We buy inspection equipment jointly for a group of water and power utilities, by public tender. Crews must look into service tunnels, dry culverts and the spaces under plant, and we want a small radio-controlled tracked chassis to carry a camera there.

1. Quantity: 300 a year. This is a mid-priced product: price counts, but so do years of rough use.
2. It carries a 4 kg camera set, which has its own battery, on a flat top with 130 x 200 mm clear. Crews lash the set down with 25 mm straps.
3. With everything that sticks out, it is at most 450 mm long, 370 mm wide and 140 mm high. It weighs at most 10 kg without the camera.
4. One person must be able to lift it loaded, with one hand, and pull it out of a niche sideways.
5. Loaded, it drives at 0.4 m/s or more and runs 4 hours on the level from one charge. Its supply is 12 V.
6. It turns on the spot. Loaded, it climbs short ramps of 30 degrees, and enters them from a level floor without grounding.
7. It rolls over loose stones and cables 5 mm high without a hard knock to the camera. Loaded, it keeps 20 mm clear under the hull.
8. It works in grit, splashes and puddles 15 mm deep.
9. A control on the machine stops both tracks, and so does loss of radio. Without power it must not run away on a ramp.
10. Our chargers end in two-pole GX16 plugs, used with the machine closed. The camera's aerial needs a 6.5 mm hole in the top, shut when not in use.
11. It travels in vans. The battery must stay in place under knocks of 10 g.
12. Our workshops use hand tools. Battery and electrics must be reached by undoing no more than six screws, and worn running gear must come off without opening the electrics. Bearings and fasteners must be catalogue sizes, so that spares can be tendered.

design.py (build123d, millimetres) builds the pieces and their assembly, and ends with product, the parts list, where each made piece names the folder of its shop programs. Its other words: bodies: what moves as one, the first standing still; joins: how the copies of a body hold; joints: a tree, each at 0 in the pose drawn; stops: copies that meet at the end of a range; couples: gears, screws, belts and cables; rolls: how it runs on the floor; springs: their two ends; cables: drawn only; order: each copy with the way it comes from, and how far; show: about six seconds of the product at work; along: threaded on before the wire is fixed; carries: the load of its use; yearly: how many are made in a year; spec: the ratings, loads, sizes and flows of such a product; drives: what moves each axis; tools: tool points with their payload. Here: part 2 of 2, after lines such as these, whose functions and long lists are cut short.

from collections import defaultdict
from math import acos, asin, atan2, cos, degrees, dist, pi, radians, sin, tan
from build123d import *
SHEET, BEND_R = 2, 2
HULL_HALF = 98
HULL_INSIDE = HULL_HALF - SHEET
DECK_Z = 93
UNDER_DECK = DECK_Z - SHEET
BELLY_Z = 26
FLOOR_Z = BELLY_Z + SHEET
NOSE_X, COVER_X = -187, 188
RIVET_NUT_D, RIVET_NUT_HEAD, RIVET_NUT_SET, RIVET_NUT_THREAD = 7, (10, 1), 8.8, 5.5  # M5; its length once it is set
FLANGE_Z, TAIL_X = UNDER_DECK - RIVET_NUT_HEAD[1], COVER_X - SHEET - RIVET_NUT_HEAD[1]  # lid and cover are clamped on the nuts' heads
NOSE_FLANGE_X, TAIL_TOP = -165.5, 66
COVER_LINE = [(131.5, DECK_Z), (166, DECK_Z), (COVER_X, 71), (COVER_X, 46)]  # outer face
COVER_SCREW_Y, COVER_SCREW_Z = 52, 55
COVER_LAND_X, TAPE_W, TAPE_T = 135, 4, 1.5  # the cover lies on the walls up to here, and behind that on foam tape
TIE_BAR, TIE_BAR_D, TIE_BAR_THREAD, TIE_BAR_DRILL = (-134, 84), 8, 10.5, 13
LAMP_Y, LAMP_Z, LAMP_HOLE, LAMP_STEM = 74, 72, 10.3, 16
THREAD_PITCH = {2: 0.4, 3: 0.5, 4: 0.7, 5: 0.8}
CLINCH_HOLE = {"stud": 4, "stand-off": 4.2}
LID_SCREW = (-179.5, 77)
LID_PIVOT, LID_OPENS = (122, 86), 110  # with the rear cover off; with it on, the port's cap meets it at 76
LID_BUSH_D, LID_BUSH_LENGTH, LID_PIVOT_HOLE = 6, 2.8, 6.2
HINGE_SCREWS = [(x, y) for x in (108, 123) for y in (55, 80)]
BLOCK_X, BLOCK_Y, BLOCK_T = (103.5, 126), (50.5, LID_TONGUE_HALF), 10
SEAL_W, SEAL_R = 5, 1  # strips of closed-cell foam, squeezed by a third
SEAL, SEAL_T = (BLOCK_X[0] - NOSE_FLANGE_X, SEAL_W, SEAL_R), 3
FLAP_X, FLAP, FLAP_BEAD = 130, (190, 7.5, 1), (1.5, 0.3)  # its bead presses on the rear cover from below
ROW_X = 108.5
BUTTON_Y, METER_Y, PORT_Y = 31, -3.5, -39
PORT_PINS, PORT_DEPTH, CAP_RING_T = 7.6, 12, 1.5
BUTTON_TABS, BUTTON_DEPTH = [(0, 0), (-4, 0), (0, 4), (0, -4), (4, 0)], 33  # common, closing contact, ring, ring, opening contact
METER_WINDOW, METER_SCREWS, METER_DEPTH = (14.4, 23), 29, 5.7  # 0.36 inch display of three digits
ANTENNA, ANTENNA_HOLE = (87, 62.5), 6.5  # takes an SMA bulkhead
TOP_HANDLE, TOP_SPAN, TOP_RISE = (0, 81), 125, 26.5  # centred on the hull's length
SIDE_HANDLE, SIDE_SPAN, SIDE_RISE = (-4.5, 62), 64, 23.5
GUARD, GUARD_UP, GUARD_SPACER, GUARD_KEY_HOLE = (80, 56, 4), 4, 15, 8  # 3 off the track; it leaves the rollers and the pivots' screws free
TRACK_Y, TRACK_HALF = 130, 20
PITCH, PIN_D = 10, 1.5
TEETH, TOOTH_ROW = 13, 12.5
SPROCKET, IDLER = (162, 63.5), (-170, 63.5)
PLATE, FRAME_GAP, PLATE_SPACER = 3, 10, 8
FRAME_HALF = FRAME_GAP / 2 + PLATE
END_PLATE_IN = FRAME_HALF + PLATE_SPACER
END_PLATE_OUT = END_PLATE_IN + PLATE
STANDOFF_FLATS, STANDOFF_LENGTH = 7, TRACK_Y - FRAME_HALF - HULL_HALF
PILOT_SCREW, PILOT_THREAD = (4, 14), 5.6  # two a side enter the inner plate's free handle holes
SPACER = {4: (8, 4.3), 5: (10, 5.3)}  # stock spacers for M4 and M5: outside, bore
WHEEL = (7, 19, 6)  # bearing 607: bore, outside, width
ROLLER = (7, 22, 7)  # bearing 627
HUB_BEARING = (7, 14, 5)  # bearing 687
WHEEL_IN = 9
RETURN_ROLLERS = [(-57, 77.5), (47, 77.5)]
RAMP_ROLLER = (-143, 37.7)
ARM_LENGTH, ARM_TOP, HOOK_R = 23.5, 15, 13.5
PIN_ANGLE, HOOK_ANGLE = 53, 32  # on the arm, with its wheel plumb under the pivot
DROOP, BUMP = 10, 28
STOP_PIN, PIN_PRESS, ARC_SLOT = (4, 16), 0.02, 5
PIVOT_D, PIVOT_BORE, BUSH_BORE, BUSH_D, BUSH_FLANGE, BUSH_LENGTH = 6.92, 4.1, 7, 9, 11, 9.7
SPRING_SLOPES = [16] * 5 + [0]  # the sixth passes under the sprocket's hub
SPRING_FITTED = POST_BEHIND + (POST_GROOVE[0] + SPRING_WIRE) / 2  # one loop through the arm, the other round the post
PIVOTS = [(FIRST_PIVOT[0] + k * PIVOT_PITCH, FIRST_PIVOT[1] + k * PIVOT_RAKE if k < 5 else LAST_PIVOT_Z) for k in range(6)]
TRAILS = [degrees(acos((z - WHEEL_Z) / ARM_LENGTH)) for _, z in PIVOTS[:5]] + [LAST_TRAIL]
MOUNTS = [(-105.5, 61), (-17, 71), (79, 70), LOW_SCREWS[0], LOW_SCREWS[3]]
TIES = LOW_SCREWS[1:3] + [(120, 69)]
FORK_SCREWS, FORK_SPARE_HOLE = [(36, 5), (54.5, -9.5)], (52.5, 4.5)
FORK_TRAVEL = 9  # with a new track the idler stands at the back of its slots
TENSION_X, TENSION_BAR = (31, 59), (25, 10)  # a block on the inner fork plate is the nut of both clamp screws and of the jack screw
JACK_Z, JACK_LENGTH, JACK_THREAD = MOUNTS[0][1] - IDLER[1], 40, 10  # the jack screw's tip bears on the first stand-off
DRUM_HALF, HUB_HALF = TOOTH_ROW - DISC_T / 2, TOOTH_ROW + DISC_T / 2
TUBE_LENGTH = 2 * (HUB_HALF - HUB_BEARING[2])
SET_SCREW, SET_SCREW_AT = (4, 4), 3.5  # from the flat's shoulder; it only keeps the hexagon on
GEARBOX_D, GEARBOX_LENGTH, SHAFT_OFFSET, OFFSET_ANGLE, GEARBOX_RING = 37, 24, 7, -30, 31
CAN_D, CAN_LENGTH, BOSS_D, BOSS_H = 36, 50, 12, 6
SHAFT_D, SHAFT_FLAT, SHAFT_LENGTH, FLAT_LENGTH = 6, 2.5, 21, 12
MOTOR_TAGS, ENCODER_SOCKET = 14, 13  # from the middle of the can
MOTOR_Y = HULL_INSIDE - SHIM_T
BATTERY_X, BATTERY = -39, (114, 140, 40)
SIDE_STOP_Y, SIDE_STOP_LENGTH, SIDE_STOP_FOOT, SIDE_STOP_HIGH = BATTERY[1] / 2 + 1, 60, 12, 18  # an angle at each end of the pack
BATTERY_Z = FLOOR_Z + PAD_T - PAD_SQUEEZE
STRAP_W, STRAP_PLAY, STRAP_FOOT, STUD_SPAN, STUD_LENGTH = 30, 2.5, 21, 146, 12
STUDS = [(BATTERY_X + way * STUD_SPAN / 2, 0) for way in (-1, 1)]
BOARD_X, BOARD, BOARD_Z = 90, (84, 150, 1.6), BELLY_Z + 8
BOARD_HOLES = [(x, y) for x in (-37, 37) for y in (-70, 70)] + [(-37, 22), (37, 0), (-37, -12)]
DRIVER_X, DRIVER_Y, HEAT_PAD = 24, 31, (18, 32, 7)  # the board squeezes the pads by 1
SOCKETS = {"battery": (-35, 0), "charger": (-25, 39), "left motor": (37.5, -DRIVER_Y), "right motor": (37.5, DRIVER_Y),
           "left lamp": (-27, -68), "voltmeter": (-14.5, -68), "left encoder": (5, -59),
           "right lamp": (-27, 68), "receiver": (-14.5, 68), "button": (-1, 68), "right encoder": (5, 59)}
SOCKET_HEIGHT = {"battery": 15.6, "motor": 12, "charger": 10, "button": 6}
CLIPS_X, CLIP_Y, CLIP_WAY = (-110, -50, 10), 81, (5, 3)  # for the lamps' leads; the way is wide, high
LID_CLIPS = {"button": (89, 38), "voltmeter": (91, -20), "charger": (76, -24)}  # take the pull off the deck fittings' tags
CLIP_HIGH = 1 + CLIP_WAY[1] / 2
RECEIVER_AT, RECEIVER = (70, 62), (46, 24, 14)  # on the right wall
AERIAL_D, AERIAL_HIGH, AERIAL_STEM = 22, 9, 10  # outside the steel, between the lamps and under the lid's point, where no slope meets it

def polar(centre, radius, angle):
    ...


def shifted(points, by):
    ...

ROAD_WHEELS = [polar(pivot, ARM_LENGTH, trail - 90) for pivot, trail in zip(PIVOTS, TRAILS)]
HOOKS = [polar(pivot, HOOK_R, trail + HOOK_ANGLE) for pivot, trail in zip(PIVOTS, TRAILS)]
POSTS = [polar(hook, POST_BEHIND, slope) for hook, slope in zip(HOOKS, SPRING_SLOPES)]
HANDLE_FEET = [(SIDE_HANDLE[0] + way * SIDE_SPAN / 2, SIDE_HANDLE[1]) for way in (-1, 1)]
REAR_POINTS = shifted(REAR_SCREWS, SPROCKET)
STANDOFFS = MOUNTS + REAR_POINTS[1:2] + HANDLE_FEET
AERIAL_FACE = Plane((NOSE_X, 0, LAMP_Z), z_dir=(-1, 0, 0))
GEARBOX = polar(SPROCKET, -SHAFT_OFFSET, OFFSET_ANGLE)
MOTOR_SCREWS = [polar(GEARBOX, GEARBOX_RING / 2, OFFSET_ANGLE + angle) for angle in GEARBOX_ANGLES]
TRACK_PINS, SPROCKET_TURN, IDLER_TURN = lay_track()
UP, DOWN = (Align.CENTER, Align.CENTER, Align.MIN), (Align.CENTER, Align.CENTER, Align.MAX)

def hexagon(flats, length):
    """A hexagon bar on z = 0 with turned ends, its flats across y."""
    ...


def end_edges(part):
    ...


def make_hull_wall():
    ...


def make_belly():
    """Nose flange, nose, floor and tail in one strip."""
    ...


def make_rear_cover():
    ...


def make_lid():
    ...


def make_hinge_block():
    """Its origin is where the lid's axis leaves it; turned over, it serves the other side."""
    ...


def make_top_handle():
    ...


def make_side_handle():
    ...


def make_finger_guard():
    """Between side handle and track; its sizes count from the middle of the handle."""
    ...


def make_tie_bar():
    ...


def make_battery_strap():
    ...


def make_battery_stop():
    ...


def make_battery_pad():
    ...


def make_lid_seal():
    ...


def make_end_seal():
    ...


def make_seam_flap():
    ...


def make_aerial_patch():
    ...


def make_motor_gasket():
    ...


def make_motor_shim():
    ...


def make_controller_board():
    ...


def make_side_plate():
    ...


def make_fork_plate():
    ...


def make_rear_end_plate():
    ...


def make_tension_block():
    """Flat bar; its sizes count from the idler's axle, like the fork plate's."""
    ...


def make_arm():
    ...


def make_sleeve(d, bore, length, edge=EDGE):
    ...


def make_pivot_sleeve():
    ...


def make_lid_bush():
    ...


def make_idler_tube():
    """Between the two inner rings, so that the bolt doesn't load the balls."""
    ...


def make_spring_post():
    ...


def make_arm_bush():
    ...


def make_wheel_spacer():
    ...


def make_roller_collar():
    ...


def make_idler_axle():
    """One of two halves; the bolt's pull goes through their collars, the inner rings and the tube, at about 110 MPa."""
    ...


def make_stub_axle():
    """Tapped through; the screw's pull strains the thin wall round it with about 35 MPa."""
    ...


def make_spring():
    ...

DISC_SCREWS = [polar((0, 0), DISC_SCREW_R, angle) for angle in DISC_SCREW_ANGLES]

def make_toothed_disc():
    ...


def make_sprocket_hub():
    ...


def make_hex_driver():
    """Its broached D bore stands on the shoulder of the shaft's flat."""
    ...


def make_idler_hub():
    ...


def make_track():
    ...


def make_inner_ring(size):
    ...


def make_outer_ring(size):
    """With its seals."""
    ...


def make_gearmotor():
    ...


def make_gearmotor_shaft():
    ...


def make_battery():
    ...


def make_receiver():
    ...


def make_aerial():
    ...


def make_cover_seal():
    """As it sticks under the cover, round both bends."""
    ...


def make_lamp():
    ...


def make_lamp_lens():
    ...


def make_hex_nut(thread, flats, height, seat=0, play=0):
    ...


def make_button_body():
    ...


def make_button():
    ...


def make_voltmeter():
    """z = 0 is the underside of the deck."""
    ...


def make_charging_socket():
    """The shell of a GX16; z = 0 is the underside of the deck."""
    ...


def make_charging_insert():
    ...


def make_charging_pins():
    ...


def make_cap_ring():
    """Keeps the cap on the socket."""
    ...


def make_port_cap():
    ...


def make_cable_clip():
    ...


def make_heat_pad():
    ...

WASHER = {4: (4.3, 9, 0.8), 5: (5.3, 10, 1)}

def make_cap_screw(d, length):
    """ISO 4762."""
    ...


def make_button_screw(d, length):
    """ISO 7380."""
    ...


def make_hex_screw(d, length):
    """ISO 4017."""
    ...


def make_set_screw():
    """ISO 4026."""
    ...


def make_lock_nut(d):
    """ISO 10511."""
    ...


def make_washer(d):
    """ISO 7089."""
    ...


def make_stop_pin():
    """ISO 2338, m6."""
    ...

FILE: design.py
def make_pilot_screw():
    """ISO 2342; its plain shank stands on z = 0."""
    d, length = PILOT_SCREW
    with BuildPart() as screw:
        with Locations((0, 0, -PILOT_THREAD)):
            Cylinder(d / 2, length, align=UP)
        chamfer(end_edges(screw.part), 0.5)
        with Locations((0, 0, length - PILOT_THREAD)):
            Box(0.6, d, 1.4, align=DOWN, mode=Mode.SUBTRACT)
    return screw.part


def make_spacer(size, length):
    return make_sleeve(*SPACER[size], length, 0.2)


def make_stand_off(length):
    with BuildPart() as post:
        add(hexagon(STANDOFF_FLATS, length))
        Hole(2)
    return post.part


def make_rivet_nut():
    with BuildPart() as nut:
        Cylinder(RIVET_NUT_HEAD[0] / 2, RIVET_NUT_HEAD[1], align=UP)
        Cylinder(RIVET_NUT_D / 2, RIVET_NUT_SET, align=DOWN)
        with Locations((0, 0, RIVET_NUT_HEAD[1])):
            CounterBoreHole(2.5, 2.8, RIVET_NUT_HEAD[1] + RIVET_NUT_SET - RIVET_NUT_THREAD)
    return nut.part


def make_clinch_stud():
    with BuildPart() as stud:
        Cylinder(CLINCH_HOLE["stud"] / 2, STUD_LENGTH, align=UP)
    return stud.part


def make_clinch_stand_off():
    with BuildPart() as post:
        Cylinder(CLINCH_HOLE["stand-off"] / 2, BOARD_Z - BELLY_Z, align=UP)
        Hole(1.5)
    return post.part


# ---- Where each copy sits, what it moves with, and the order in which it goes in
# Screws are tightened to 0.7 (M3), 1.5 (M4) and 2.5 N m (M5); the stand-offs get strong thread locker at the hull.
# Each screw without a lock nut gets medium thread locker; those of lid, cover and forks, which are turned often, have a nylon patch.

PLACES, BODIES = defaultdict(list), defaultdict(list, hull=[])
JOINS, JOINTS, STOPS, COUPLES, SPRINGS, DRIVES = [], [], [], [], [], []
SIDES = {"left": -1, "right": 1}
UNDONE, COVER_OFF = 12 / THREAD_PITCH[5] * 360, 45  # degrees that free a screw of lid or cover; mm that free the cover
ABOVE, BELOW, AHEAD, BEHIND = (0, 0, 1), (0, 0, -1), (-1, 0, 0), (1, 0, 0)


def fit(piece, place, body="hull"):
    """Places a copy of a piece, and gives its name."""
    PLACES[piece].append(place)
    BODIES[body].append(f"{piece}-{len(PLACES[piece])}")
    return BODIES[body][-1]


def facing(at, way):
    return Plane(at, z_dir=way).location


def across(point, y, way, turn=0):
    """At a point of the side view, with the piece's z along way * y."""
    return Plane((point[0], y, point[1]), x_dir=(cos(radians(turn)), 0, sin(radians(turn))), z_dir=(0, way, 0)).location


def put(copies, way=None, travel=None):
    return {"put": list(copies)} | ({"from": way, "travel": travel} if way else {})


def group(name, *steps):
    return {"group": name, "steps": list(steps)}


def hinge(name, on, point, y, **more):
    JOINTS.append({"name": name, "type": "hinge", "on": on, "moves": name, "at": [point[0], y, point[1]], "axis": [0, -1, 0], **more})


def undone(hatch):
    return {f"{name} {hatch} screw": UNDONE for name in SIDES}


def fit_hull():
    belly = fit("Belly", Location())
    walls = [fit("Hull wall", across((0, 0), side * (HULL_HALF - SHEET / 2), -1)) for side in (-1, 1)]
    stops = [fit("Battery stop", Pos(BATTERY_X, side * SIDE_STOP_Y, FLOOR_Z) * Rot(0, 0, 90 * side)) for side in (-1, 1)]
    nose_nuts = [fit("Rivet nut", Pos(LID_SCREW[0], side * LID_SCREW[1], FLANGE_Z)) for side in (-1, 1)]
    tail_nuts = [fit("Rivet nut", facing((TAIL_X, side * COVER_SCREW_Y, COVER_SCREW_Z), BEHIND)) for side in (-1, 1)]
    seals = [fit("End seal", Plane(at, x_dir=(0, 1, 0), z_dir=way).location)
             for at, way in (((NOSE_FLANGE_X - SEAL_W / 2, 0, FLANGE_Z), ABOVE), ((TAIL_X, 0, TAIL_TOP - SEAL_W / 2), BEHIND))]
    studs = [fit("Clinch stud", Pos(x, y, BELLY_Z)) for x, y in STUDS]
    posts = [fit("Clinch stand-off", Pos(BOARD_X + x, y, BELLY_Z)) for x, y in BOARD_HOLES]
    JOINS.extend([part, belly, "weld"] for part in walls + stops)  # TIG, in short runs on alternate sides; the walls tight all along
    JOINS.extend([nut, belly, "crimp"] for nut in nose_nuts + tail_nuts)  # pulled up like blind rivets
    JOINS.extend([part, belly, "press"] for part in studs + posts)  # clinched: the sheet flows into a groove under the head
    JOINS.extend([seal, belly, "glue"] for seal in seals)  # self-adhesive
    steps = [put([belly]), put(stops, ABOVE, 70)]
    for wall, (name, side) in zip(walls, SIDES.items()):
        wall_studs = [fit("Clinch stud", across(point, side * HULL_INSIDE, side)) for point in STANDOFFS]
        JOINS.extend([stud, wall, "press"] for stud in wall_studs)
        steps += [group(f"{name} wall", put([wall]), put(wall_studs, (0, -side, 0), 15)), put([f"@{name} wall"], (0, side, 0), 20)]
    steps += [put(studs + posts, BELOW, 15),  # the tub is coated after this step
              put(nose_nuts + seals[:1], ABOVE, 15), put(tail_nuts + seals[1:], BEHIND, 15),
              put([fit("Aerial", AERIAL_FACE.location)], AHEAD, 15), put([fit("Aerial nut", AERIAL_FACE.location)], BEHIND, 28)]
    lamps = [facing((NOSE_X, side * LAMP_Y, LAMP_Z), AHEAD) for side in (-1, 1)]
    for place in lamps:
        lamp = [fit("Lamp", place), fit("Lamp lens", place)]
        JOINS.append([*lamp, "glue"])  # potted by its maker
        steps.append(put(lamp, AHEAD, 25))
        steps.append(put([fit("Lamp nut", place)], BEHIND, 28))
    return steps


def fit_toothed_wheel(name, hub, point, side, turn, fixed, bearing_ends):
    """A hub with two discs and its bearings. Gives the hub, and the steps, discs and inner rings of its two ends."""
    middle = across(point, side * TRACK_Y, side, turn)
    hub = fit(hub, middle, name)
    steps, discs, inner_rings = {}, {}, {}
    for end in (-1, 1):
        way, face = (0, side * end, 0), middle * Rot(90 - 90 * end, 0, 0)
        discs[end] = fit("Toothed disc", face * Pos(0, 0, TOOTH_ROW), name)
        steps[end] = [put([discs[end]], way, 25), put([fit("Button screw M3x8", face * Pos(x, y, HUB_HALF), name) for x, y in DISC_SCREWS], way, 25)]
        if end in bearing_ends:
            seat = face * Pos(0, 0, HUB_HALF - HUB_BEARING[2])
            ring, inner_rings[end] = fit("Hub bearing outer ring", seat, name), fit("Hub bearing inner ring", seat, fixed)
            JOINS.append([ring, hub, "glue"])  # anaerobic retaining compound with activator, cured with the ring on its shoulder
            steps[end].append(put([ring, inner_rings[end]], way, 10))
    return hub, steps, discs, inner_rings


def fit_drive(name, side):
    """The gearmotor with its hexagon, and the stand-offs that wait for the track unit."""
    joint, out = f"{name} sprocket", (0, side, 0)
    motor, shim, gasket = [fit(piece, across(SPROCKET, side * MOTOR_Y, side, OFFSET_ANGLE)) for piece in ("Gearmotor", "Motor shim", "Motor gasket")]
    face = across(SPROCKET, side * MOTOR_Y, side, SPROCKET_TURN)
    shoulder = face * Pos(0, 0, SHAFT_LENGTH - FLAT_LENGTH)
    shaft, driver = fit("Gearmotor shaft", face, joint), fit("Hex driver", shoulder, joint)
    set_screw = fit("Set screw", shoulder * facing((0, SHAFT_FLAT + SET_SCREW[1], SET_SCREW_AT), (0, 1, 0)), joint)
    screws = [fit("Button screw M3x6", across(point, side * HULL_HALF, side)) for point in MOTOR_SCREWS]
    stand_offs = [fit("Stand-off", across(point, side * HULL_HALF, side, 90)) for point in STANDOFFS]
    pilots = [fit("Pilot screw", across(point, side * (TRACK_Y - FRAME_HALF), side)) for point in HANDLE_FEET]
    hinge(joint, "hull", SPROCKET, side * TRACK_Y)
    # 0.5 m/s. The gearbox's own limits; 13 kg on 35 degrees ask 1.2 N m of each side, so that slope is for short climbs.
    DRIVES.append({"joint": joint, "by": [motor, shaft], "rated": 1.0, "peak": 2.5, "speed": 1385})
    return [group(f"{name} motor", put([motor, shaft]), put([shim, gasket], out, 25)),
            {"put": [f"@{name} motor"], "path": [[0, -side * 21.5, 0], [0, 0, 60]]}, put(screws, out, 10),
            put([driver], out, 15), put([set_screw], tuple(Plane(face).y_dir), 12), put(stand_offs, out, 15), put(pilots, out, 10)]


def fit_wheels(name, on, point, side, kind, seat, drive):
    """Two bearings as wheels, on shouldered seats and one M5 bolt. Gives the steps outside, with the bolt, and those inside."""
    size, length = (ROLLER, 45) if kind == "Roller" else (WHEEL, 40)
    seat_y, washer_y = (PLATE / 2 if seat == "Wheel spacer" else FRAME_HALF), WHEEL_IN + size[2]
    halves = []
    for end, wheel, fastener in ((1, f"{name} outer", f"Cap screw M5x{length}"), (-1, f"{name} inner", "Lock nut M5")):
        way, face = (0, side * end, 0), across(point, side * TRACK_Y, side * end)
        rings = [fit(f"{kind} inner ring", face * Pos(0, 0, WHEEL_IN), on), fit(f"{kind} outer ring", face * Pos(0, 0, WHEEL_IN), wheel)]
        halves.append([put([fit(seat, face * Pos(0, 0, seat_y), on)], way, 25), put(rings, way, 22),
                       put([fit("Washer M5", face * Pos(0, 0, washer_y), on)], way, 15),
                       put([fit(fastener, face * Pos(0, 0, washer_y + WASHER[5][2]), on)], way, length + 2 if end > 0 else 15)])
        hinge(wheel, on, point, side * (TRACK_Y + end * (WHEEL_IN + size[2] / 2)))
        COUPLES.append({"follows": wheel, "drive": drive["joint"], "between": [drive["discs"][end], rings[1]], "belt": drive["track"]})
    return halves


def fit_arm(name, k, side, plate):
    """A trailing arm with its bush and stop pin, as a group, and its spring, which is hooked on at full droop."""
    y, out, inward = side * TRACK_Y, (0, side, 0), (0, -side, 0)
    arm = fit("Arm", across(PIVOTS[k], y, -1, TRAILS[k]), name)
    bush = fit("Arm bush", across(PIVOTS[k], y - side * BUSH_LENGTH / 2, side), name)
    pin = fit("Stop pin", across(polar(PIVOTS[k], ARM_TOP, TRAILS[k] + PIN_ANGLE), y - STOP_PIN[1] / 2, 1), name)
    hook, post = [(x, y, z) for x, z in (HOOKS[k], polar(HOOKS[k], SPRING_FITTED, SPRING_SLOPES[k]))]
    spring = fit("Spring", Plane(hook, x_dir=(0, 1, 0), z_dir=Vector(post) - Vector(hook)).location)
    JOINS.extend([[bush, arm, "press"], [pin, arm, "press"]])  # the pin is pressed down to an anvil 6.5 under the arm
    # the ten wheels on the floor carry 88 N as drawn and 270 N at the upper stops, 8 to 10 higher; 4 kg of load lower the hull by 1.6
    hinge(name, "hull", PIVOTS[k], y, range=[-DROOP, BUMP])
    STOPS.extend({"joint": name, "at": at, "between": [pin, plate]} for at in (-DROOP, BUMP))
    SPRINGS.append({"copy": spring, "from": [name, hook], "to": ["hull", post]})
    return [group(name, put([arm]), put([bush], inward, 12), put([pin], out, 14)), put([f"@{name}"], inward, 28), put([spring], inward, 25)]


def fit_fork(name, side, plate, drive):
    """The idler between two plates that slide in the frame's slots. Gives the steps before the inner side plate, and those after."""
    fork, idler, jack, out, inward = f"{name} tension", f"{name} idler", f"{name} jack screw", (0, side, 0), (0, -side, 0)
    at = lambda point, y, way=1: across(point, side * (TRACK_Y + y), side * way)
    row = lambda piece, y, way=1: [fit(piece, at(point, y, way), fork) for point in shifted(FORK_SCREWS, IDLER)]
    cheeks = {end: fit("Fork plate", across(IDLER, side * (TRACK_Y + end * (END_PLATE_IN + PLATE / 2)), -1), fork) for end in (-1, 1)}
    spacers, screws = row("Plate spacer", FRAME_HALF), row("Cap screw M4x45", END_PLATE_OUT + WASHER[4][2])
    before = [group(f"{name} fork", put([cheeks[1]]), put(row("Washer M4", END_PLATE_OUT), out, 10), put(screws, out, 47), put(spacers, inward, 45)),
              put([f"@{name} fork"], out, 35), put(row("Frame sleeve", -FRAME_GAP / 2), inward, 32)]
    jack_at = (MOUNTS[0][0] - STANDOFF_FLATS / 2 - JACK_LENGTH, side * (TRACK_Y - END_PLATE_OUT - TENSION_BAR[1] / 2), MOUNTS[0][1])
    nut, jack_screw = fit("Tension block", across(IDLER, jack_at[1], -1), fork), fit(f"Cap screw M4x{JACK_LENGTH}", facing(jack_at, AHEAD), jack)
    block = group(f"{name} block", put([nut]), put([jack_screw], AHEAD, 32))
    hub, ends, discs, _ = fit_toothed_wheel(idler, "Idler hub", IDLER, side, IDLER_TURN, fork, [-1, 1])
    wheel = group(idler, put([hub]), *ends[-1], put([fit("Idler tube", at(IDLER, -TUBE_LENGTH / 2), fork)], out, 25), *ends[1],
                  *[put([fit("Idler axle", at(IDLER, end * END_PLATE_IN, -end), fork)], (0, side * end, 0), 12) for end in (-1, 1)])
    after = [put(row("Plate spacer", -FRAME_HALF, -1), inward, 20), put([cheeks[-1]], inward, 12), block, put([f"@{name} block"], inward, 12),
             wheel, put([f"@{idler}"], AHEAD, 40), put([fit("Button screw M5x45", at(IDLER, -END_PLATE_OUT, -1), fork)], inward, 47),
             put([fit("Lock nut M5", at(IDLER, END_PLATE_OUT), fork)], out, 10)]
    # The jack screw is turned from the nose, between hull and track, until the top run hangs 2 (about 6 N); the arms' springs then keep it taut.
    # It takes the track's pull and knocks on the idler. The clamp screws bear on bare metal.
    JOINTS.append({"name": fork, "type": "slide", "on": "hull", "moves": fork, "at": [IDLER[0] + FORK_SCREWS[0][0], side * TRACK_Y, IDLER[1] + FORK_SCREWS[0][1]],
                   "axis": AHEAD, "range": [0, FORK_TRAVEL], "holds_by": [spacers[0], plate]})
    JOINTS.append({"name": jack, "type": "hinge", "on": "hull", "moves": jack, "at": jack_at, "axis": BEHIND, "range": [0, FORK_TRAVEL / THREAD_PITCH[4] * 360]})
    COUPLES.append({"follows": fork, "drive": jack, "ratio": THREAD_PITCH[4] / 360, "between": [nut, jack_screw]})
    STOPS.extend({"joint": fork, "at": end, "between": [screws[0], plate]} for end in (0, FORK_TRAVEL))
    hinge(idler, fork, IDLER, side * TRACK_Y)
    COUPLES.extend({"follows": idler, "drive": drive["joint"], "between": [drive["discs"][end], discs[end]], "belt": drive["track"]} for end in discs)
    return before, after


def fit_track_unit(name, side):
    """Built aside, outer face down, in a nest that bears under each head: the screws go in first, and all else is stacked on them."""
    joint, out, inward = f"{name} sprocket", (0, side, 0), (0, -side, 0)
    at = lambda point, y, way=1: across(point, side * (TRACK_Y + y), side * way)
    row = lambda piece, points, y, way=1: [fit(piece, at(point, y, way)) for point in points]
    # the sixth post lies between the toothed discs; its flat heads clear them by 1.8
    post_screws = lambda way: row("Cap screw M3x6", POSTS[:-1], way * FRAME_HALF, way) + row("Button screw M3x6", POSTS[-1:], way * FRAME_HALF, way)
    inner, outer = [fit("Side plate", across((0, 0), side * (TRACK_Y + end * (FRAME_HALF - PLATE / 2)), -1)) for end in (-1, 1)]
    hub, ends, discs, rings = fit_toothed_wheel(joint, "Sprocket hub", SPROCKET, side, SPROCKET_TURN, "hull", [1])
    drive = {"joint": joint, "discs": discs, "track": fit("Track", Pos(0, side * TRACK_Y, 0))}
    stub = fit("Stub axle", at(SPROCKET, END_PLATE_IN, -1))
    JOINS.append([stub, rings[1], "glue"])  # the same retaining compound, cured with the ring on the collar
    end_plate = group(f"{name} end plate", put([hub]), *ends[1], put([stub], out, 10),
                      put([fit("Rear end plate", across(SPROCKET, side * (TRACK_Y + END_PLATE_IN + PLATE / 2), -1))], out, 10),
                      put(row("Washer M5", [SPROCKET], END_PLATE_OUT) + row("Washer M4", REAR_POINTS, END_PLATE_OUT), out, 10),
                      put(row("Cap screw M5x10", [SPROCKET], END_PLATE_OUT + WASHER[5][2]), out, 12),
                      put(row("Cap screw M4x35", REAR_POINTS, END_PLATE_OUT + WASHER[4][2]), out, 37), put(row("Plate spacer", REAR_POINTS, FRAME_HALF), inward, 35))
    rollers = [fit_wheels(f"{name} return roller {k + 1}", "hull", point, side, "Roller", "Roller collar", drive) for k, point in enumerate(RETURN_ROLLERS)]
    rollers.append(fit_wheels(f"{name} ramp roller", "hull", RAMP_ROLLER, side, "Wheel", "Roller collar", drive))
    fork_outside, fork_inside = fit_fork(name, side, outer, drive)
    # The guard hides some screw heads, so it follows them. With the frame off the hull, a key through the inner plate's free handle holes undoes it
    guard_y = FRAME_HALF + GUARD_SPACER
    handle = [put(row("Guard spacer", HANDLE_FEET, FRAME_HALF), out, 10),
              put([fit("Finger guard", across(SIDE_HANDLE, side * (TRACK_Y + guard_y + SHEET / 2), -1))], out, 10),
              put(row("Side handle", [SIDE_HANDLE], guard_y + SHEET), out, 10),
              put(row("Button screw M4x25", HANDLE_FEET, FRAME_GAP / 2, -1), inward, 27)]
    frame = [put([outer]),
             put(row("Spring post", POSTS, -FRAME_GAP / 2) + row("Tie post", TIES, -FRAME_GAP / 2), inward, 12),
             # Each tie's screw is locked in its threaded post at once, so that its nut later needs no key against it.
             # The sixth pivot lies behind the end plate: a jaw of the nest holds its hexagon head from the side
             put(post_screws(1) + row("Cap screw M4x25", PIVOTS[:-1] + TIES + MOUNTS, FRAME_HALF) + row("Hex screw M4x25", PIVOTS[-1:], FRAME_HALF), out, 27),
             *[step for outside, _ in rollers for step in outside], *handle, end_plate, put([f"@{name} end plate"], out, 35), *fork_outside,
             put(row("Frame sleeve", MOUNTS + REAR_POINTS, -FRAME_GAP / 2) + row("Pivot sleeve", PIVOTS, -FRAME_GAP / 2)
                 + row("Roller sleeve", RETURN_ROLLERS + [RAMP_ROLLER], -FRAME_GAP / 2), inward, 35)]
    for k in range(len(PIVOTS)):
        frame += fit_arm(f"{name} arm {k + 1}", k, side, outer)
    frame += [put([inner], inward, 25), put(post_screws(-1) + row("Lock nut M4", PIVOTS + TIES + REAR_POINTS[::2], -FRAME_HALF, -1), inward, 12),
              *ends[-1], *[step for _, inside in rollers for step in inside], *fork_inside]
    for k, point in enumerate(ROAD_WHEELS):
        frame += sum(fit_wheels(f"{name} wheel {k + 1}", f"{name} arm {k + 1}", point, side, "Wheel", "Wheel spacer", drive), [])
    # The unit slides onto the two pilots and the hexagon. Its six mounting screws ride along in their sleeves, and are then driven from outside.
    return [group(f"{name} frame", *frame), put([f"@{name} frame"], out, 35)]


def fit_electrics():
    stuck = [fit("Heat pad", Pos(BOARD_X + DRIVER_X, side * DRIVER_Y, FLOOR_Z)) for side in (-1, 1)]
    stuck += [fit("Cable clip", Pos(x, side * CLIP_Y, FLOOR_Z)) for x in CLIPS_X for side in (-1, 1)]
    stuck.append(fit("Battery pad", Pos(BATTERY_X, 0, FLOOR_Z)))
    receiver = fit("Receiver", across(RECEIVER_AT, HULL_INSIDE, -1))
    JOINS.extend([[part, "Belly-1", "glue"] for part in stuck] + [[receiver, "Hull wall-2", "glue"]])  # self-adhesive
    return [put(stuck, ABOVE, 70), put([fit("Controller board", Pos(BOARD_X, 0, BOARD_Z))], ABOVE, 65),
            put([fit("Cap screw M3x6", Pos(BOARD_X + x, y, BOARD_Z + BOARD[2])) for x, y in BOARD_HOLES], ABOVE, 65),
            {"put": [receiver], "path": [[0, -5, 0], [0, 0, 45]]},
            put([fit("Battery", Pos(BATTERY_X, 0, BATTERY_Z))], ABOVE, 65), put([fit("Battery strap", Pos(BATTERY_X, 0, 0))], ABOVE, 70),
            put([fit("Washer M4", Pos(x, y, FLOOR_Z + SHEET)) for x, y in STUDS], ABOVE, 65),
            put([fit("Lock nut M4", Pos(x, y, FLOOR_Z + SHEET + WASHER[4][2])) for x, y in STUDS], ABOVE, 65),
            put([fit("Tie bar", across(TIE_BAR, 0, 1))], ABOVE, 20),
            *[put([fit("Button screw M4x10", across(TIE_BAR, side * HULL_HALF, side))], (0, side, 0), 12) for side in (-1, 1)]]


def fit_lid():
    on = lambda piece, x, y, z=DECK_Z, way=ABOVE, body="lid": fit(piece, Pos(x, y, z) * Rot(0 if way == ABOVE else 180, 0, 0), body)
    lid = fit("Lid", Location(), "lid")
    steps = [put([lid])]
    for side in (-1, 1):
        seal = on("Lid seal", NOSE_FLANGE_X + SEAL[0] / 2, side * (HULL_HALF - SEAL_W / 2), UNDER_DECK, BELOW)
        JOINS.append([seal, lid, "glue"])
        block = on("Hinge block", LID_PIVOT[0], side * BLOCK_Y[1], LID_PIVOT[1], ABOVE if side > 0 else BELOW)
        feet = [(TOP_HANDLE[0] + way * TOP_SPAN / 2, side * TOP_HANDLE[1]) for way in (-1, 1)]
        steps += [put([block], BELOW, 15), put([seal], BELOW, 15), put([on("Cap screw M3x10", x, side * y) for x, y in HINGE_SCREWS], ABOVE, 12),
                  put([on("Top handle", TOP_HANDLE[0], side * TOP_HANDLE[1])], ABOVE, 10),
                  put([on("Button screw M4x10", x, y, UNDER_DECK, BELOW) for x, y in feet], BELOW, 12)]
    stuck = [fit("Seam flap", Pos(FLAP_X, 0, UNDER_DECK - FLAP[2]) * Rot(0, 0, -90), "lid"), on("Aerial patch", *ANTENNA, UNDER_DECK, BELOW)]
    stuck += [fit("Cable clip", Pos(x, y, UNDER_DECK) * Rot(180, 0, 90), "lid") for x, y in LID_CLIPS.values()]
    JOINS.extend([part, lid, "glue"] for part in stuck)  # self-adhesive
    steps += [put(stuck, BELOW, 15),
              put([on("Power button body", ROW_X, BUTTON_Y), on("Power button", ROW_X, BUTTON_Y, body="power button")], ABOVE, 36),
              put([on("Power button nut", ROW_X, BUTTON_Y)], BELOW, 35),
              put([on("Voltmeter", ROW_X, METER_Y, UNDER_DECK)], BELOW, 10),  # a bead of silicone shuts its window
              put([on("Cap screw M2x10", ROW_X, METER_Y + way * METER_SCREWS / 2) for way in (-1, 1)], ABOVE, 12),
              put([on("Nut M2", ROW_X, METER_Y + way * METER_SCREWS / 2, UNDER_DECK - METER_DEPTH, BELOW) for way in (-1, 1)], BELOW, 8),
              put([on(piece, ROW_X, PORT_Y, UNDER_DECK) for piece in ("Charging socket", "Charging insert", "Charging pins")], BELOW, 15),
              put([on("Cap ring", ROW_X, PORT_Y)], ABOVE, 12),
              put([on("Charging socket nut", ROW_X, PORT_Y, UNDER_DECK + CAP_RING_T)], ABOVE, 12), put([on("Port cap", ROW_X, PORT_Y)], ABOVE, 12)]
    JOINS.extend([part, "Charging socket-1", "press"] for part in ("Charging insert-1", "Port cap-1"))  # the cap is only pushed on, and hangs on its ring
    steps = [group("lid", *steps), put(["@lid"], ABOVE, 40)]
    for side in (-1, 1):
        steps += [put([fit("Lid bush", across(LID_PIVOT, side * BLOCK_Y[1], side), "lid")], (0, side, 0), 8),
                  put([fit("Button screw M4x12", across(LID_PIVOT, side * (BLOCK_Y[1] + LID_BUSH_LENGTH), side), "lid")], (0, side, 0), 14)]
    cover = fit("Rear cover", Location(), "rear cover")
    tapes = [fit("Cover seal", Pos(0, side * (HULL_INSIDE + TAPE_W / 2), 0), "rear cover") for side in (-1, 1)]
    JOINS.extend([tape, cover, "glue"] for tape in tapes)  # self-adhesive
    steps += [group("rear cover", put([cover]), put(tapes, (-1, 0, -1), 20)), put(["@rear cover"], (1, 0, 1), COVER_OFF)]
    for name, side in SIDES.items():
        for screw, at, way in ((f"{name} cover screw", (COVER_X, side * COVER_SCREW_Y, COVER_SCREW_Z), BEHIND),
                               (f"{name} lid screw", (LID_SCREW[0], side * LID_SCREW[1], DECK_Z), ABOVE)):
            steps.append(put([fit("Cap screw M5x12", facing(at, way), screw)], way, 14))
            JOINTS.append({"name": screw, "type": "screw", "on": "hull", "moves": screw, "at": at, "axis": way,
                           "pitch": THREAD_PITCH[5], "range": [0, UNDONE], "comes_out": True})
    JOINTS.append({"name": "rear cover", "type": "slide", "on": "hull", "moves": "rear cover", "at": [COVER_LINE[1][0], 0, DECK_Z], "axis": [1, 0, 1],
                   "range": [0, COVER_OFF], "comes_out": True, "holds_by": "hand", "after": undone("cover")})
    hinge("lid", "hull", LID_PIVOT, 0, axis=[0, 1, 0], range=[0, LID_OPENS], holds_by="hand",  # past upright, its weight keeps it on the stop
          after=undone("lid") | undone("cover") | {"rear cover": COVER_OFF})
    STOPS.extend([{"joint": "lid", "at": 0, "between": [lid, "Rivet nut-1"]}, {"joint": "lid", "at": LID_OPENS, "between": [lid, "Hull wall-1"]},
                  {"joint": "rear cover", "at": 0, "between": [cover, "Hull wall-1"]}])
    JOINTS.append({"name": "power button", "type": "slide", "on": "lid", "moves": "power button", "at": [ROW_X, BUTTON_Y, DECK_Z], "axis": BELOW, "range": [0, 2.5]})
    return steps


ORDER = fit_hull()
ORDER += [step for fit_side in (fit_drive, fit_track_unit) for name, side in SIDES.items() for step in fit_side(name, side)]
ORDER += fit_electrics() + fit_lid()
# Each track is laid round its wheels and closed by a pin; only then is its fork jacked forward and clamped
ORDER += [{"put": [track], "in_place": "wound"} for track in ("Track-1", "Track-2")]


# ---- Wiring

def cable(d, colour, *points):
    """Each point is (place, direction), on the hull unless a body is named before them."""
    return {"d": d, "finish": f"{colour} rubber", "through": [list(point) if len(point) == 3 else ["hull", *point] for point in points]}


def socket(name, pole=(0, 0)):
    """A lead comes down into its socket on the controller board."""
    x, y = SOCKETS[name]
    return (BOARD_X + x + pole[0], y + pole[1], BOARD_Z + BOARD[2] + SOCKET_HEIGHT.get(name.split()[-1], 7)), BELOW


def lid_clip(name, way, aside, up=0):
    """A lead passes across its clip under the lid."""
    x, y = LID_CLIPS[name]
    return "lid", (x + aside, y, UNDER_DECK - CLIP_HIGH + up), (0, way, 0)


def side_cables(name, side):
    """Two motor leads, five cores for encoder and thermistor, and the lamp's two."""
    tail, inward = MOTOR_Y - GEARBOX_LENGTH - CAN_LENGTH, (0, -side, 0)
    cables = []
    for colour, angle, pole, rise in (("red", 90, 2.5, 68), ("black", -90, -2.5, 63)):
        x, z = polar(GEARBOX, MOTOR_TAGS, OFFSET_ANGLE + angle)
        end = socket(f"{name} motor", (0, side * pole))
        cables.append(cable(2.6, colour, ((x, side * (tail - 7), z), inward), ((x - 11, side * 3, z), AHEAD),
                            ((end[0][0], side * (DRIVER_Y + pole - 14), rise), (0, side, 0.1)), end))
    x, z = polar(GEARBOX, ENCODER_SOCKET, OFFSET_ANGLE + 180)
    cables.append(cable(2.4, "grey", ((x, side * (tail - 9), z), inward), ((x - 11, side * 2, z - 3), (-1, 0, -0.3)),
                        ((119, side * 16, 68), (-0.2, side, 0)), ((108, side * 46, 66), (-0.7, side, -0.2)), socket(f"{name} encoder")))
    for colour, way in POLES:
        y = side * (CLIP_Y - 0.7) + 0.8 * way
        cables.append(cable(1.6, colour, ((NOSE_X + LAMP_STEM, side * LAMP_Y + way, LAMP_Z), BEHIND),
                            *[((x, y, FLOOR_Z + CLIP_HIGH), BEHIND) for x in CLIPS_X],
                            ((48, side * 71 + way, 57), BEHIND), socket(f"{name} lamp", (-way * XH_PITCH / 2, 0))))
    return cables


POLES, XH_PITCH, PH_PITCH, PACK_END = (("red", 1), ("black", -1)), 2.5, 2, BATTERY_X + BATTERY[0] / 2
CABLES = [
    *[cable(3.5, colour, ((PACK_END, way * 30, 62), BEHIND), ((43, way * 17, 67), (0.7, -0.7 * way, 0)), socket("battery", (0, way * 3.6)))
      for colour, way in POLES],
    *[lead for name, side in SIDES.items() for lead in side_cables(name, side)],
    # from each deck fitting through a clip, then in a loop that lets the lid open
    *[cable(1.4, colour, ("lid", (ROW_X + x, BUTTON_Y + y, DECK_Z - BUTTON_DEPTH), BELOW), ("lid", (ROW_X - 11, BUTTON_Y - 7 + 1.5 * k, 54 - k), (-1, -0.4, 0)),
            ("lid", (87 + 1.5 * k, 21, 71), ABOVE), lid_clip("button", 1, 1.4 * (k // 2) - 0.7, 1.4 * (k % 2) - 0.7),
            ((74, 47 + 1.5 * k, 85), AHEAD), ((54, 45 + 1.5 * k, 75), BELOW), ((76, 54 + 1.5 * k, 64), (1, 0.5, 0)), socket("button", ((k - 1.5) * PH_PITCH, 0)))
      for k, (colour, (x, y)) in enumerate(zip(("yellow", "green", "red", "black"), BUTTON_TABS))],
    *[cable(1.4, colour, ("lid", (ROW_X, METER_Y + way, UNDER_DECK - METER_DEPTH), BELOW), ("lid", (ROW_X - 9, METER_Y + way, 78), AHEAD),
            lid_clip("voltmeter", -1, -way), ((72, -50 + way, 84), AHEAD), ((38, -46 + way, 76), BELOW), ((58, -54 + way, 64), (1, -0.6, 0)),
            socket("voltmeter", (-way * XH_PITCH / 2, 0))) for colour, way in POLES],
    *[cable(2, colour, ("lid", (ROW_X - way * PORT_PINS / 2, PORT_Y, UNDER_DECK - PORT_DEPTH), BELOW),
            ("lid", (ROW_X - 16, PORT_Y - 1.2 * way, 66), AHEAD), ("lid", (78 + 1.2 * way, PORT_Y - 1, 77), ABOVE), lid_clip("charger", 1, 1.2 * way),
            ((54, -6 + 1.2 * way, 85), AHEAD), ((26 + 1.2 * way, 18, 82), (0, 1, 0)), ((46, 38 - 1.2 * way, 72), (1, 0, -0.3)), socket("charger", (-2 * way, 0)))
      for colour, way in POLES],
    *[cable(1.2, colour, ((RECEIVER_AT[0] - RECEIVER[0] / 2 + 6, HULL_INSIDE - RECEIVER[2] + 5, RECEIVER_AT[1] + (k - 1.5) * XH_PITCH), (0, -1, 0)),
            ((63, 73, 62 + (k - 1.5) * XH_PITCH), (1, -0.4, 0)), socket("receiver", ((k - 1.5) * XH_PITCH, 0)))
      for k, colour in enumerate(("red", "black", "white", "yellow"))],
    # the aerial's lead shares the right lamp's clips, and passes under the receiver
    cable(1.2, "black", ((NOSE_X + AERIAL_STEM, 0, LAMP_Z), BEHIND), ((-162, 30, 62), (0.2, 1, -0.35)), ((-145, 72, 43), (0.7, 0.6, -0.45)),
          *[((x, CLIP_Y + 1.6, FLOOR_Z + CLIP_HIGH), BEHIND) for x in CLIPS_X], ((90, 88, 40), (1, 0, 0.2)), ((106, 88, 52), ABOVE),
          ((RECEIVER_AT[0] + RECEIVER[0] / 2, HULL_INSIDE - 8, RECEIVER_AT[1]), AHEAD)),
]


def copies(piece, shape):
    return [place * shape for place in PLACES[piece]]


if __name__ == "__main__":
    assembly = Compound(children=[
        *copies("Belly", make_belly()),  # Belly
        *copies("Hull wall", make_hull_wall()),  # Hull wall
        *copies("Rear cover", make_rear_cover()),  # Rear cover
        *copies("Lid", make_lid()),  # Lid
        *copies("Hinge block", make_hinge_block()),  # Hinge block
        *copies("Lid bush", make_lid_bush()),  # Lid bush
        *copies("Lid seal", make_lid_seal()),  # Lid seal
        *copies("End seal", make_end_seal()),  # End seal
        *copies("Seam flap", make_seam_flap()),  # Seam flap
        *copies("Aerial patch", make_aerial_patch()),  # Aerial patch
        *copies("Top handle", make_top_handle()),  # Top handle
        *copies("Tie bar", make_tie_bar()),  # Tie bar
        *copies("Side plate", make_side_plate()),  # Side plate
        *copies("Fork plate", make_fork_plate()),  # Fork plate
        *copies("Rear end plate", make_rear_end_plate()),  # Rear end plate
        *copies("Side handle", make_side_handle()),  # Side handle
        *copies("Finger guard", make_finger_guard()),  # Finger guard
        *copies("Tension block", make_tension_block()),  # Tension block
        *copies("Arm", make_arm()),  # Arm
        *copies("Arm bush", make_arm_bush()),  # Arm bush
        *copies("Pivot sleeve", make_pivot_sleeve()),  # Pivot sleeve
        *copies("Spring", make_spring()),  # Spring

        *copies("Spring post", make_spring_post()),  # Spring post
        *copies("Wheel spacer", make_wheel_spacer()),  # Wheel spacer
        *copies("Roller collar", make_roller_collar()),  # Roller collar
        *copies("Toothed disc", make_toothed_disc()),  # Toothed disc
        *copies("Sprocket hub", make_sprocket_hub()),  # Sprocket hub
        *copies("Idler hub", make_idler_hub()),  # Idler hub
        *copies("Idler axle", make_idler_axle()),  # Idler axle
        *copies("Idler tube", make_idler_tube()),  # Idler tube
        *copies("Stub axle", make_stub_axle()),  # Stub axle
        *copies("Hex driver", make_hex_driver()),  # Hex driver
        *copies("Motor shim", make_motor_shim()),  # Motor shim
        *copies("Motor gasket", make_motor_gasket()),  # Motor gasket
        *copies("Battery pad", make_battery_pad()),  # Battery pad
        *copies("Battery strap", make_battery_strap()),  # Battery strap
        *copies("Battery stop", make_battery_stop()),  # Battery stop
        *copies("Controller board", make_controller_board()),  # Controller board
        *copies("Track", make_track()),  # Track
        *copies("Gearmotor", make_gearmotor()),  # Gearmotor
        *copies("Gearmotor shaft", make_gearmotor_shaft()),  # Gearmotor shaft
        *copies("Battery", make_battery()),  # Battery
        *copies("Receiver", make_receiver()),  # Receiver
        *copies("Aerial", make_aerial()),  # Aerial
        *copies("Aerial nut", make_hex_nut(10, 14, 3, -SHEET - 3)),  # Aerial nut
        *copies("Cover seal", make_cover_seal()),  # Cover seal
        *copies("Heat pad", make_heat_pad()),  # Heat pad
        *copies("Cable clip", make_cable_clip()),  # Cable clip
        *copies("Lamp", make_lamp()),  # Lamp
        *copies("Lamp lens", make_lamp_lens()),  # Lamp lens
        *copies("Voltmeter", make_voltmeter()),  # Voltmeter
        *copies("Charging socket", make_charging_socket()),  # Charging socket
        *copies("Charging insert", make_charging_insert()),  # Charging insert
        *copies("Charging pins", make_charging_pins()),  # Charging pins
        *copies("Cap ring", make_cap_ring()),  # Cap ring
        *copies("Port cap", make_port_cap()),  # Port cap
        *copies("Stand-off", make_stand_off(STANDOFF_LENGTH)),  # Stand-off
        *copies("Tie post", make_stand_off(FRAME_GAP)),  # Tie post
        *copies("Frame sleeve", make_spacer(4, FRAME_GAP)),  # Frame sleeve
        *copies("Plate spacer", make_spacer(4, PLATE_SPACER)),  # Plate spacer
        *copies("Guard spacer", make_spacer(4, GUARD_SPACER)),  # Guard spacer
        *copies("Roller sleeve", make_spacer(5, FRAME_GAP)),  # Roller sleeve
        *copies("Pilot screw", make_pilot_screw()),  # Pilot screw
        *copies("Stop pin", make_stop_pin()),  # Stop pin
        *copies("Set screw", make_set_screw()),  # Set screw
        *copies("Rivet nut", make_rivet_nut()),  # Rivet nut
        *copies("Clinch stud", make_clinch_stud()),  # Clinch stud
        *copies("Clinch stand-off", make_clinch_stand_off()),  # Clinch stand-off
        *copies("Lamp nut", make_hex_nut(10, 14, 3, -SHEET - 3)),  # Lamp nut
        *copies("Nut M2", make_hex_nut(2, 4, 1.6)),  # Nut M2
        *copies("Charging socket nut", make_hex_nut(16, 18, 2, SHEET, 0.04)),  # Charging socket nut
        *copies("Power button body", make_button_body()),  # Power button body
        *copies("Power button", make_button()),  # Power button
        *copies("Power button nut", make_hex_nut(16, 18, 3, -SHEET - 3, 0.04)),  # Power button nut
        *copies("Wheel inner ring", make_inner_ring(WHEEL)),  # Wheel inner ring
        *copies("Wheel outer ring", make_outer_ring(WHEEL)),  # Wheel outer ring
        *copies("Roller inner ring", make_inner_ring(ROLLER)),  # Roller inner ring
        *copies("Roller outer ring", make_outer_ring(ROLLER)),  # Roller outer ring
        *copies("Hub bearing inner ring", make_inner_ring(HUB_BEARING)),  # Hub bearing inner ring
        *copies("Hub bearing outer ring", make_outer_ring(HUB_BEARING)),  # Hub bearing outer ring
        *copies("Cap screw M2x10", make_cap_screw(2, 10)),  # Cap screw M2x10
        *copies("Cap screw M3x6", make_cap_screw(3, 6)),  # Cap screw M3x6
        *copies("Cap screw M3x10", make_cap_screw(3, 10)),  # Cap screw M3x10
        *copies("Cap screw M4x25", make_cap_screw(4, 25)),  # Cap screw M4x25
        *copies("Cap screw M4x35", make_cap_screw(4, 35)),  # Cap screw M4x35
        *copies("Cap screw M4x40", make_cap_screw(4, JACK_LENGTH)),  # Cap screw M4x40
        *copies("Cap screw M4x45", make_cap_screw(4, 45)),  # Cap screw M4x45
        *copies("Cap screw M5x10", make_cap_screw(5, 10)),  # Cap screw M5x10
        *copies("Cap screw M5x12", make_cap_screw(5, 12)),  # Cap screw M5x12
        *copies("Cap screw M5x40", make_cap_screw(5, 40)),  # Cap screw M5x40
        *copies("Cap screw M5x45", make_cap_screw(5, 45)),  # Cap screw M5x45
        *copies("Hex screw M4x25", make_hex_screw(4, 25)),  # Hex screw M4x25
        *copies("Button screw M3x6", make_button_screw(3, 6)),  # Button screw M3x6
        *copies("Button screw M3x8", make_button_screw(3, 8)),  # Button screw M3x8
        *copies("Button screw M4x10", make_button_screw(4, 10)),  # Button screw M4x10
        *copies("Button screw M4x12", make_button_screw(4, 12)),  # Button screw M4x12
        *copies("Button screw M4x25", make_button_screw(4, 25)),  # Button screw M4x25
        *copies("Button screw M5x45", make_button_screw(5, 45)),  # Button screw M5x45
        *copies("Lock nut M4", make_lock_nut(4)),  # Lock nut M4
        *copies("Lock nut M5", make_lock_nut(5)),  # Lock nut M5
        *copies("Washer M4", make_washer(4)),  # Washer M4
        *copies("Washer M5", make_washer(5)),  # Washer M5
    ])


def thread(d, start, end, male=False, pitch=None):
    return {"male": male, "d": d, "pitch": pitch or THREAD_PITCH[d], "from": start, "to": end}


def bought(name, material, finish, grams, *threads):
    return {"bought": name, "material": material, "finish": finish, "grams": grams} | ({"threads": list(threads)} if threads else {})


STEEL, TURNED, BRONZE = "stainless steel 304", "stainless steel 303", "phosphor bronze"
PLATES, BAR, OVAL = "aluminium 5052-H32", "aluminium 6061-T6", "aluminium 6063-T6"
WHITE, BARE = "white paint", "stainless steel"
MADE = {
    "Belly": (STEEL, WHITE),
    "Hull wall": (STEEL, WHITE),
    "Rear cover": (STEEL, WHITE),
    "Lid": (STEEL, WHITE),
    "Hinge block": (BAR, "aluminium"),
    "Lid bush": (BRONZE, "bronze"),
    "Lid seal": ("foam", "black rubber"),
    "End seal": ("foam", "black rubber"),
    "Seam flap": ("rubber EPDM", "grey rubber"),
    "Aerial patch": ("rubber EPDM", "black rubber"),
    "Top handle": (OVAL, WHITE),
    "Tie bar": (BAR, "aluminium"),
    "Side plate": (PLATES, WHITE),
    "Fork plate": (PLATES, WHITE),
    "Rear end plate": (PLATES, WHITE),
    "Side handle": (OVAL, WHITE),
    "Finger guard": (PLATES, WHITE),
    "Tension block": (BAR, "aluminium"),
    "Arm": (STEEL, BARE),
    "Arm bush": (BRONZE, "bronze"),
    "Pivot sleeve": (TURNED, BARE),
    "Spring": (STEEL, BARE),
    "Spring post": (TURNED, BARE),
    "Wheel spacer": (BAR, "aluminium"),
    "Roller collar": (BAR, "aluminium"),
    "Toothed disc": (STEEL, BARE),
    "Sprocket hub": (BAR, "aluminium"),
    "Idler hub": (BAR, "aluminium"),
    "Idler axle": (BAR, "aluminium"),
    "Idler tube": (BAR, "aluminium"),
    "Stub axle": (TURNED, BARE),
    "Hex driver": (TURNED, BARE),
    "Motor shim": (STEEL, BARE),
    "Motor gasket": ("rubber NBR", "black rubber"),
    "Battery pad": ("foam", "black rubber"),
    "Battery strap": (PLATES, "aluminium"),
    "Battery stop": (STEEL, WHITE),
    "Controller board": ("FR4", "green plastic"),
}
MOTOR = "gear motor 37 mm with 540 brushed motor, 12 V 60 W, gearbox 30:1, 230 rpm, 1 N m, Hall encoder, thermistor on the can"
AERIAL = "low-profile stud antenna 2.4 GHz, 22 x 9, M10 stem, with seal, 400 mm coaxial lead and U.FL plug"
LAMP = "LED lamp 23 mm, 12 V 1.5 W, M10 stem"
BUTTON = "panel push button 16 mm, latching, flush, 3 A, lit 12 V"
SOCKET = "GX aviation connector, 16 mm panel socket, 2 pins, 125 V, 7 A"
CAP = "rubber dust cap for GX16, with ring"
BOUGHT = {
    "Track": bought(f"model tank track chain, {len(TRACK_PINS)} pinned zinc alloy links with rubber pads, 40 mm wide, 10 mm pitch", "zinc", "#1c1d1c paint", 620),
    "Gearmotor": bought(MOTOR, "steel", "zinc steel", 320,
                        *[thread(3, (x, y, 0), (x, y, -4)) for x, y in (polar((-SHAFT_OFFSET, 0), GEARBOX_RING / 2, 60 * k) for k in range(6))]),
    "Gearmotor shaft": bought(MOTOR, "steel", "steel", 7),
    "Battery": bought("lithium-ion battery pack 3S8P, 12 V 28 Ah, with 30 A protection board, thermistor and XT60 plug", "PVC", "blue plastic", 1300),
    "Receiver": bought("radio receiver 2.4 GHz, 6 channels, 5 V 0.2 W, with failsafe and U.FL socket", "ABS", "black plastic", 15),
    "Aerial": bought(AERIAL, "ABS", "black plastic", 8, thread(10, (0, 0, 0), (0, 0, -AERIAL_STEM), True, 1)),
    "Aerial nut": bought(AERIAL, "brass, nickel plated", "nickel", 2.3, thread(10, (0, 0, -SHEET), (0, 0, -SHEET - 3), pitch=1)),
    "Cover seal": bought(f"closed-cell foam tape {TAPE_W} x {TAPE_T}, self-adhesive", "foam", "black rubber", 0.1),
    "Heat pad": bought("thermal gap pad 18 x 32 x 7, self-adhesive", "silicone", "grey rubber", 9),
    "Cable clip": bought("cable clip 13 x 13, self-adhesive", "PA6", "white plastic", 0.3),
    "Lamp": bought(LAMP, "aluminium", "black paint", 11, thread(10, (0, 0, 0), (0, 0, -LAMP_STEM), True, 1)),
    "Lamp lens": bought(LAMP, "PC", "clear", 1.5),
    "Lamp nut": bought(LAMP, "steel", "zinc steel", 2, thread(10, (0, 0, -SHEET), (0, 0, -SHEET - 3), pitch=1)),
    "Power button body": bought(BUTTON, STEEL, BARE, 13.7, thread(16, (0, 0, 0), (0, 0, -15), True, 1)),
    "Power button": bought(BUTTON, STEEL, BARE, 2.3),
    "Power button nut": bought(BUTTON, "nickel brass", "nickel", 2.4, thread(16, (0, 0, -2), (0, 0, -5), pitch=1)),
    "Voltmeter": bought("LED voltmeter module, 3 digits 0.36 inch, 4.5 to 30 V, 0.2 W", "ABS", "#5a1216 plastic", 5),
    "Charging socket": bought(SOCKET, "zinc alloy, nickel plated", "nickel", 9.6, thread(16, (0, 0, 0), (0, 0, 11.5), True, 1)),
    "Charging insert": bought(SOCKET, "phenolic", "black plastic", 1.2),
    "Charging pins": bought(SOCKET, "brass, silver plated", "brass", 0.91),
    "Charging socket nut": bought(SOCKET, "brass, nickel plated", "nickel", 1.4, thread(16, (0, 0, 2), (0, 0, 4), pitch=1)),
    "Port cap": bought(CAP, "rubber", "black rubber", 2),
    "Cap ring": bought(CAP, "rubber", "black rubber", 0.3),
    "Nut M2": {"bought": "ISO4032 M2"},
    "Stand-off": bought(f"hexagon standoff M4 x {STANDOFF_LENGTH:g}, female-female, 7 across flats, aluminium", "aluminium", "aluminium", 2.1,
                        thread(4, (0, 0, 0), (0, 0, STANDOFF_LENGTH))),
    "Tie post": bought("hexagon standoff M4 x 10, female-female, 7 across flats, aluminium", "aluminium", "aluminium", 0.9,
                       thread(4, (0, 0, 0), (0, 0, FRAME_GAP))),
    "Frame sleeve": bought("aluminium round spacer M4 x 10, plain, outside 8", "aluminium", "aluminium", 0.97),
    "Plate spacer": bought("aluminium round spacer M4 x 8, plain, outside 8", "aluminium", "aluminium", 0.78),
    "Guard spacer": bought("aluminium round spacer M4 x 15, plain, outside 8", "aluminium", "aluminium", 1.45),
    "Roller sleeve": bought("aluminium round spacer M5 x 10, plain, outside 10", "aluminium", "aluminium", 1.52),
    "Pilot screw": bought("slotted headless screw with shank ISO 2342 M4 x 14, stainless", STEEL, BARE, 1.2,
                          thread(4, (0, 0, 0), (0, 0, -PILOT_THREAD), True)),
    "Stop pin": {"bought": "ISO2338 4x16", "finish": BARE},
    "Set screw": {"bought": "ISO4026 M4x4"},
    "Rivet nut": bought("blind rivet nut M5, flat head, sheet 0.5-3, stainless", STEEL, BARE, 2,
                        thread(5, (0, 0, RIVET_NUT_THREAD - RIVET_NUT_SET), (0, 0, -RIVET_NUT_SET))),
    # both clinch parts are the hardened kind for stainless sheet
    "Clinch stud": {"bought": f"STUD M4x{STUD_LENGTH}"},
    "Clinch stand-off": {"bought": "STANDOFF M3x8"},
    # all bearings have rubber seals on both sides (2RS)
    **{f"{kind} {ring} ring": {"bought": f"BEARING {number}", "finish": "steel"}
       for kind, number in (("Wheel", 607), ("Roller", 627), ("Hub bearing", 687)) for ring in ("inner", "outer")},
    **{piece: {"bought": f"{standard} {piece.split()[-1]}", "finish": BARE} for piece in PLACES
       for kind, standard in (("Cap screw", "ISO4762"), ("Hex screw", "ISO4017"), ("Button screw", "ISO7380"),
                              ("Lock nut", "ISO10511"), ("Washer", "ISO7089"))
       if piece.startswith(kind)},
}


def drive_to(turns, bumped=None):
    return {"left sprocket": 360 * turns, "right sprocket": 360 * turns, "roll": turns * TEETH * PITCH,
            **{f"{name} arm {k + 1}": 0.8 * BUMP * (k == bumped) for name in SIDES for k in range(len(PIVOTS) - 1)}}


SHOW = [
    {"move": {"power button": 2.5}, "light": True, "seconds": 0.4},
    {"move": drive_to(1), "seconds": 0.6, "steady": True},
    *[{"move": drive_to(1.5 + 0.5 * k, bumped=k), "seconds": 0.3, "steady": True} for k in range(len(PIVOTS))],
    {"move": drive_to(0), "seconds": 1.4},
    {"move": undone("lid") | undone("cover"), "seconds": 0.4},
    {"move": {"rear cover": COVER_OFF}, "seconds": 0.4},
    {"move": {"lid": LID_OPENS}, "seconds": 1.2},
]

product = {
    "name": "Tracked inspection robot chassis",
    "yearly": 300,
    "pieces": {piece: {"folder": piece.lower().replace(" ", "_").replace("-", "_"), "material": material, "finish": finish}
               for piece, (material, finish) in MADE.items()} | BOUGHT,
    "bodies": BODIES,
    "joins": JOINS,
    "joints": JOINTS,
    "stops": STOPS,
    "couples": COUPLES,
    "springs": SPRINGS,
    "drives": DRIVES,
    "rolls": {"along": AHEAD, "wheels": []},  # it runs on its two tracks, which are open but for the finger guards, and steers by skidding
    "tools": [{"on": "Lid-1", "at": [0, 0, DECK_Z], "payload_kg": 4}],
    "carries": [{"on": ["Lid-1"], "newtons": 40}],
    # Rails   BAT: lithium pack, 12 V, 30 A, by two 2.5 mm2 leads and XT60 J1.
    #         The charging socket feeds it by J2, the diode D2 and the 5 A fuse F2, so its pins are dead without the charger.
    #         +12V: from BAT by the 20 A fuse F1 and the 35 A relay K1; 4.5 A on the level, 8 A at rated torque, 18.5 A for a moment.
    #         D3 clamps it, and it feeds the gate drivers.   AUX: 12 V, 1.1 A, from +12V by F4.   +5V: regulator U1 from +12V by F5, 0.1 A.
    # Motors  left and right: MOSFET bridges Q1-Q4 and Q5-Q8 (35 A), by two 1.5 mm2 leads to XT30 J4 and J5.
    #         The controller reads a shunt in each leg and holds driving and braking to 9 A (2.5 N m), and to less once a can passes 80 C.
    #         At rest it holds the robot by the encoders. Without power, the relays K2 and K3 fall back and shunt the motors by 0.47 ohm:
    #         there is no holding brake, and on 35 degrees the robot then creeps down at 0.1 m/s.
    # Encoders and thermistors  +5V and three inputs of the controller U2 each, by five cores to J6 and J7 (XH, 5 pins).
    # Power button  its contact feeds the coils of K1, K2 and K3, so it cuts and brakes both drives; its ring is on AUX; four cores to J3 (PH).
    # Lamps  AUX, two cores each to J8 and J9.   Voltmeter  AUX, two cores to J10.
    # Receiver  +5V, throttle and steering to U2, four cores to J11 (XH, 4 pins); a coaxial lead to the aerial in the nose.
    "cables": CABLES,
    "order": ORDER,
    "show": SHOW,
    # The seals keep off splashes only: what passes the lid's ears leaves by the floor's drains, so no IP number is stated.
    # Laden and on the level each motor takes 24 W, and lamps, relays and logic 7 W: the pack's 311 Wh last 5.6 h, or 3.2 h at rated torque.
    "spec": {"grams": 9300, "size": [393, 364, 123], "volts": 12, "watts": 55, "run_hours": 5.6,
             "loads": [{"on": "Top handle-1", "newtons": 130, "way": ABOVE}, {"joint": "left sprocket", "newton_metres": 3.4}]},
}
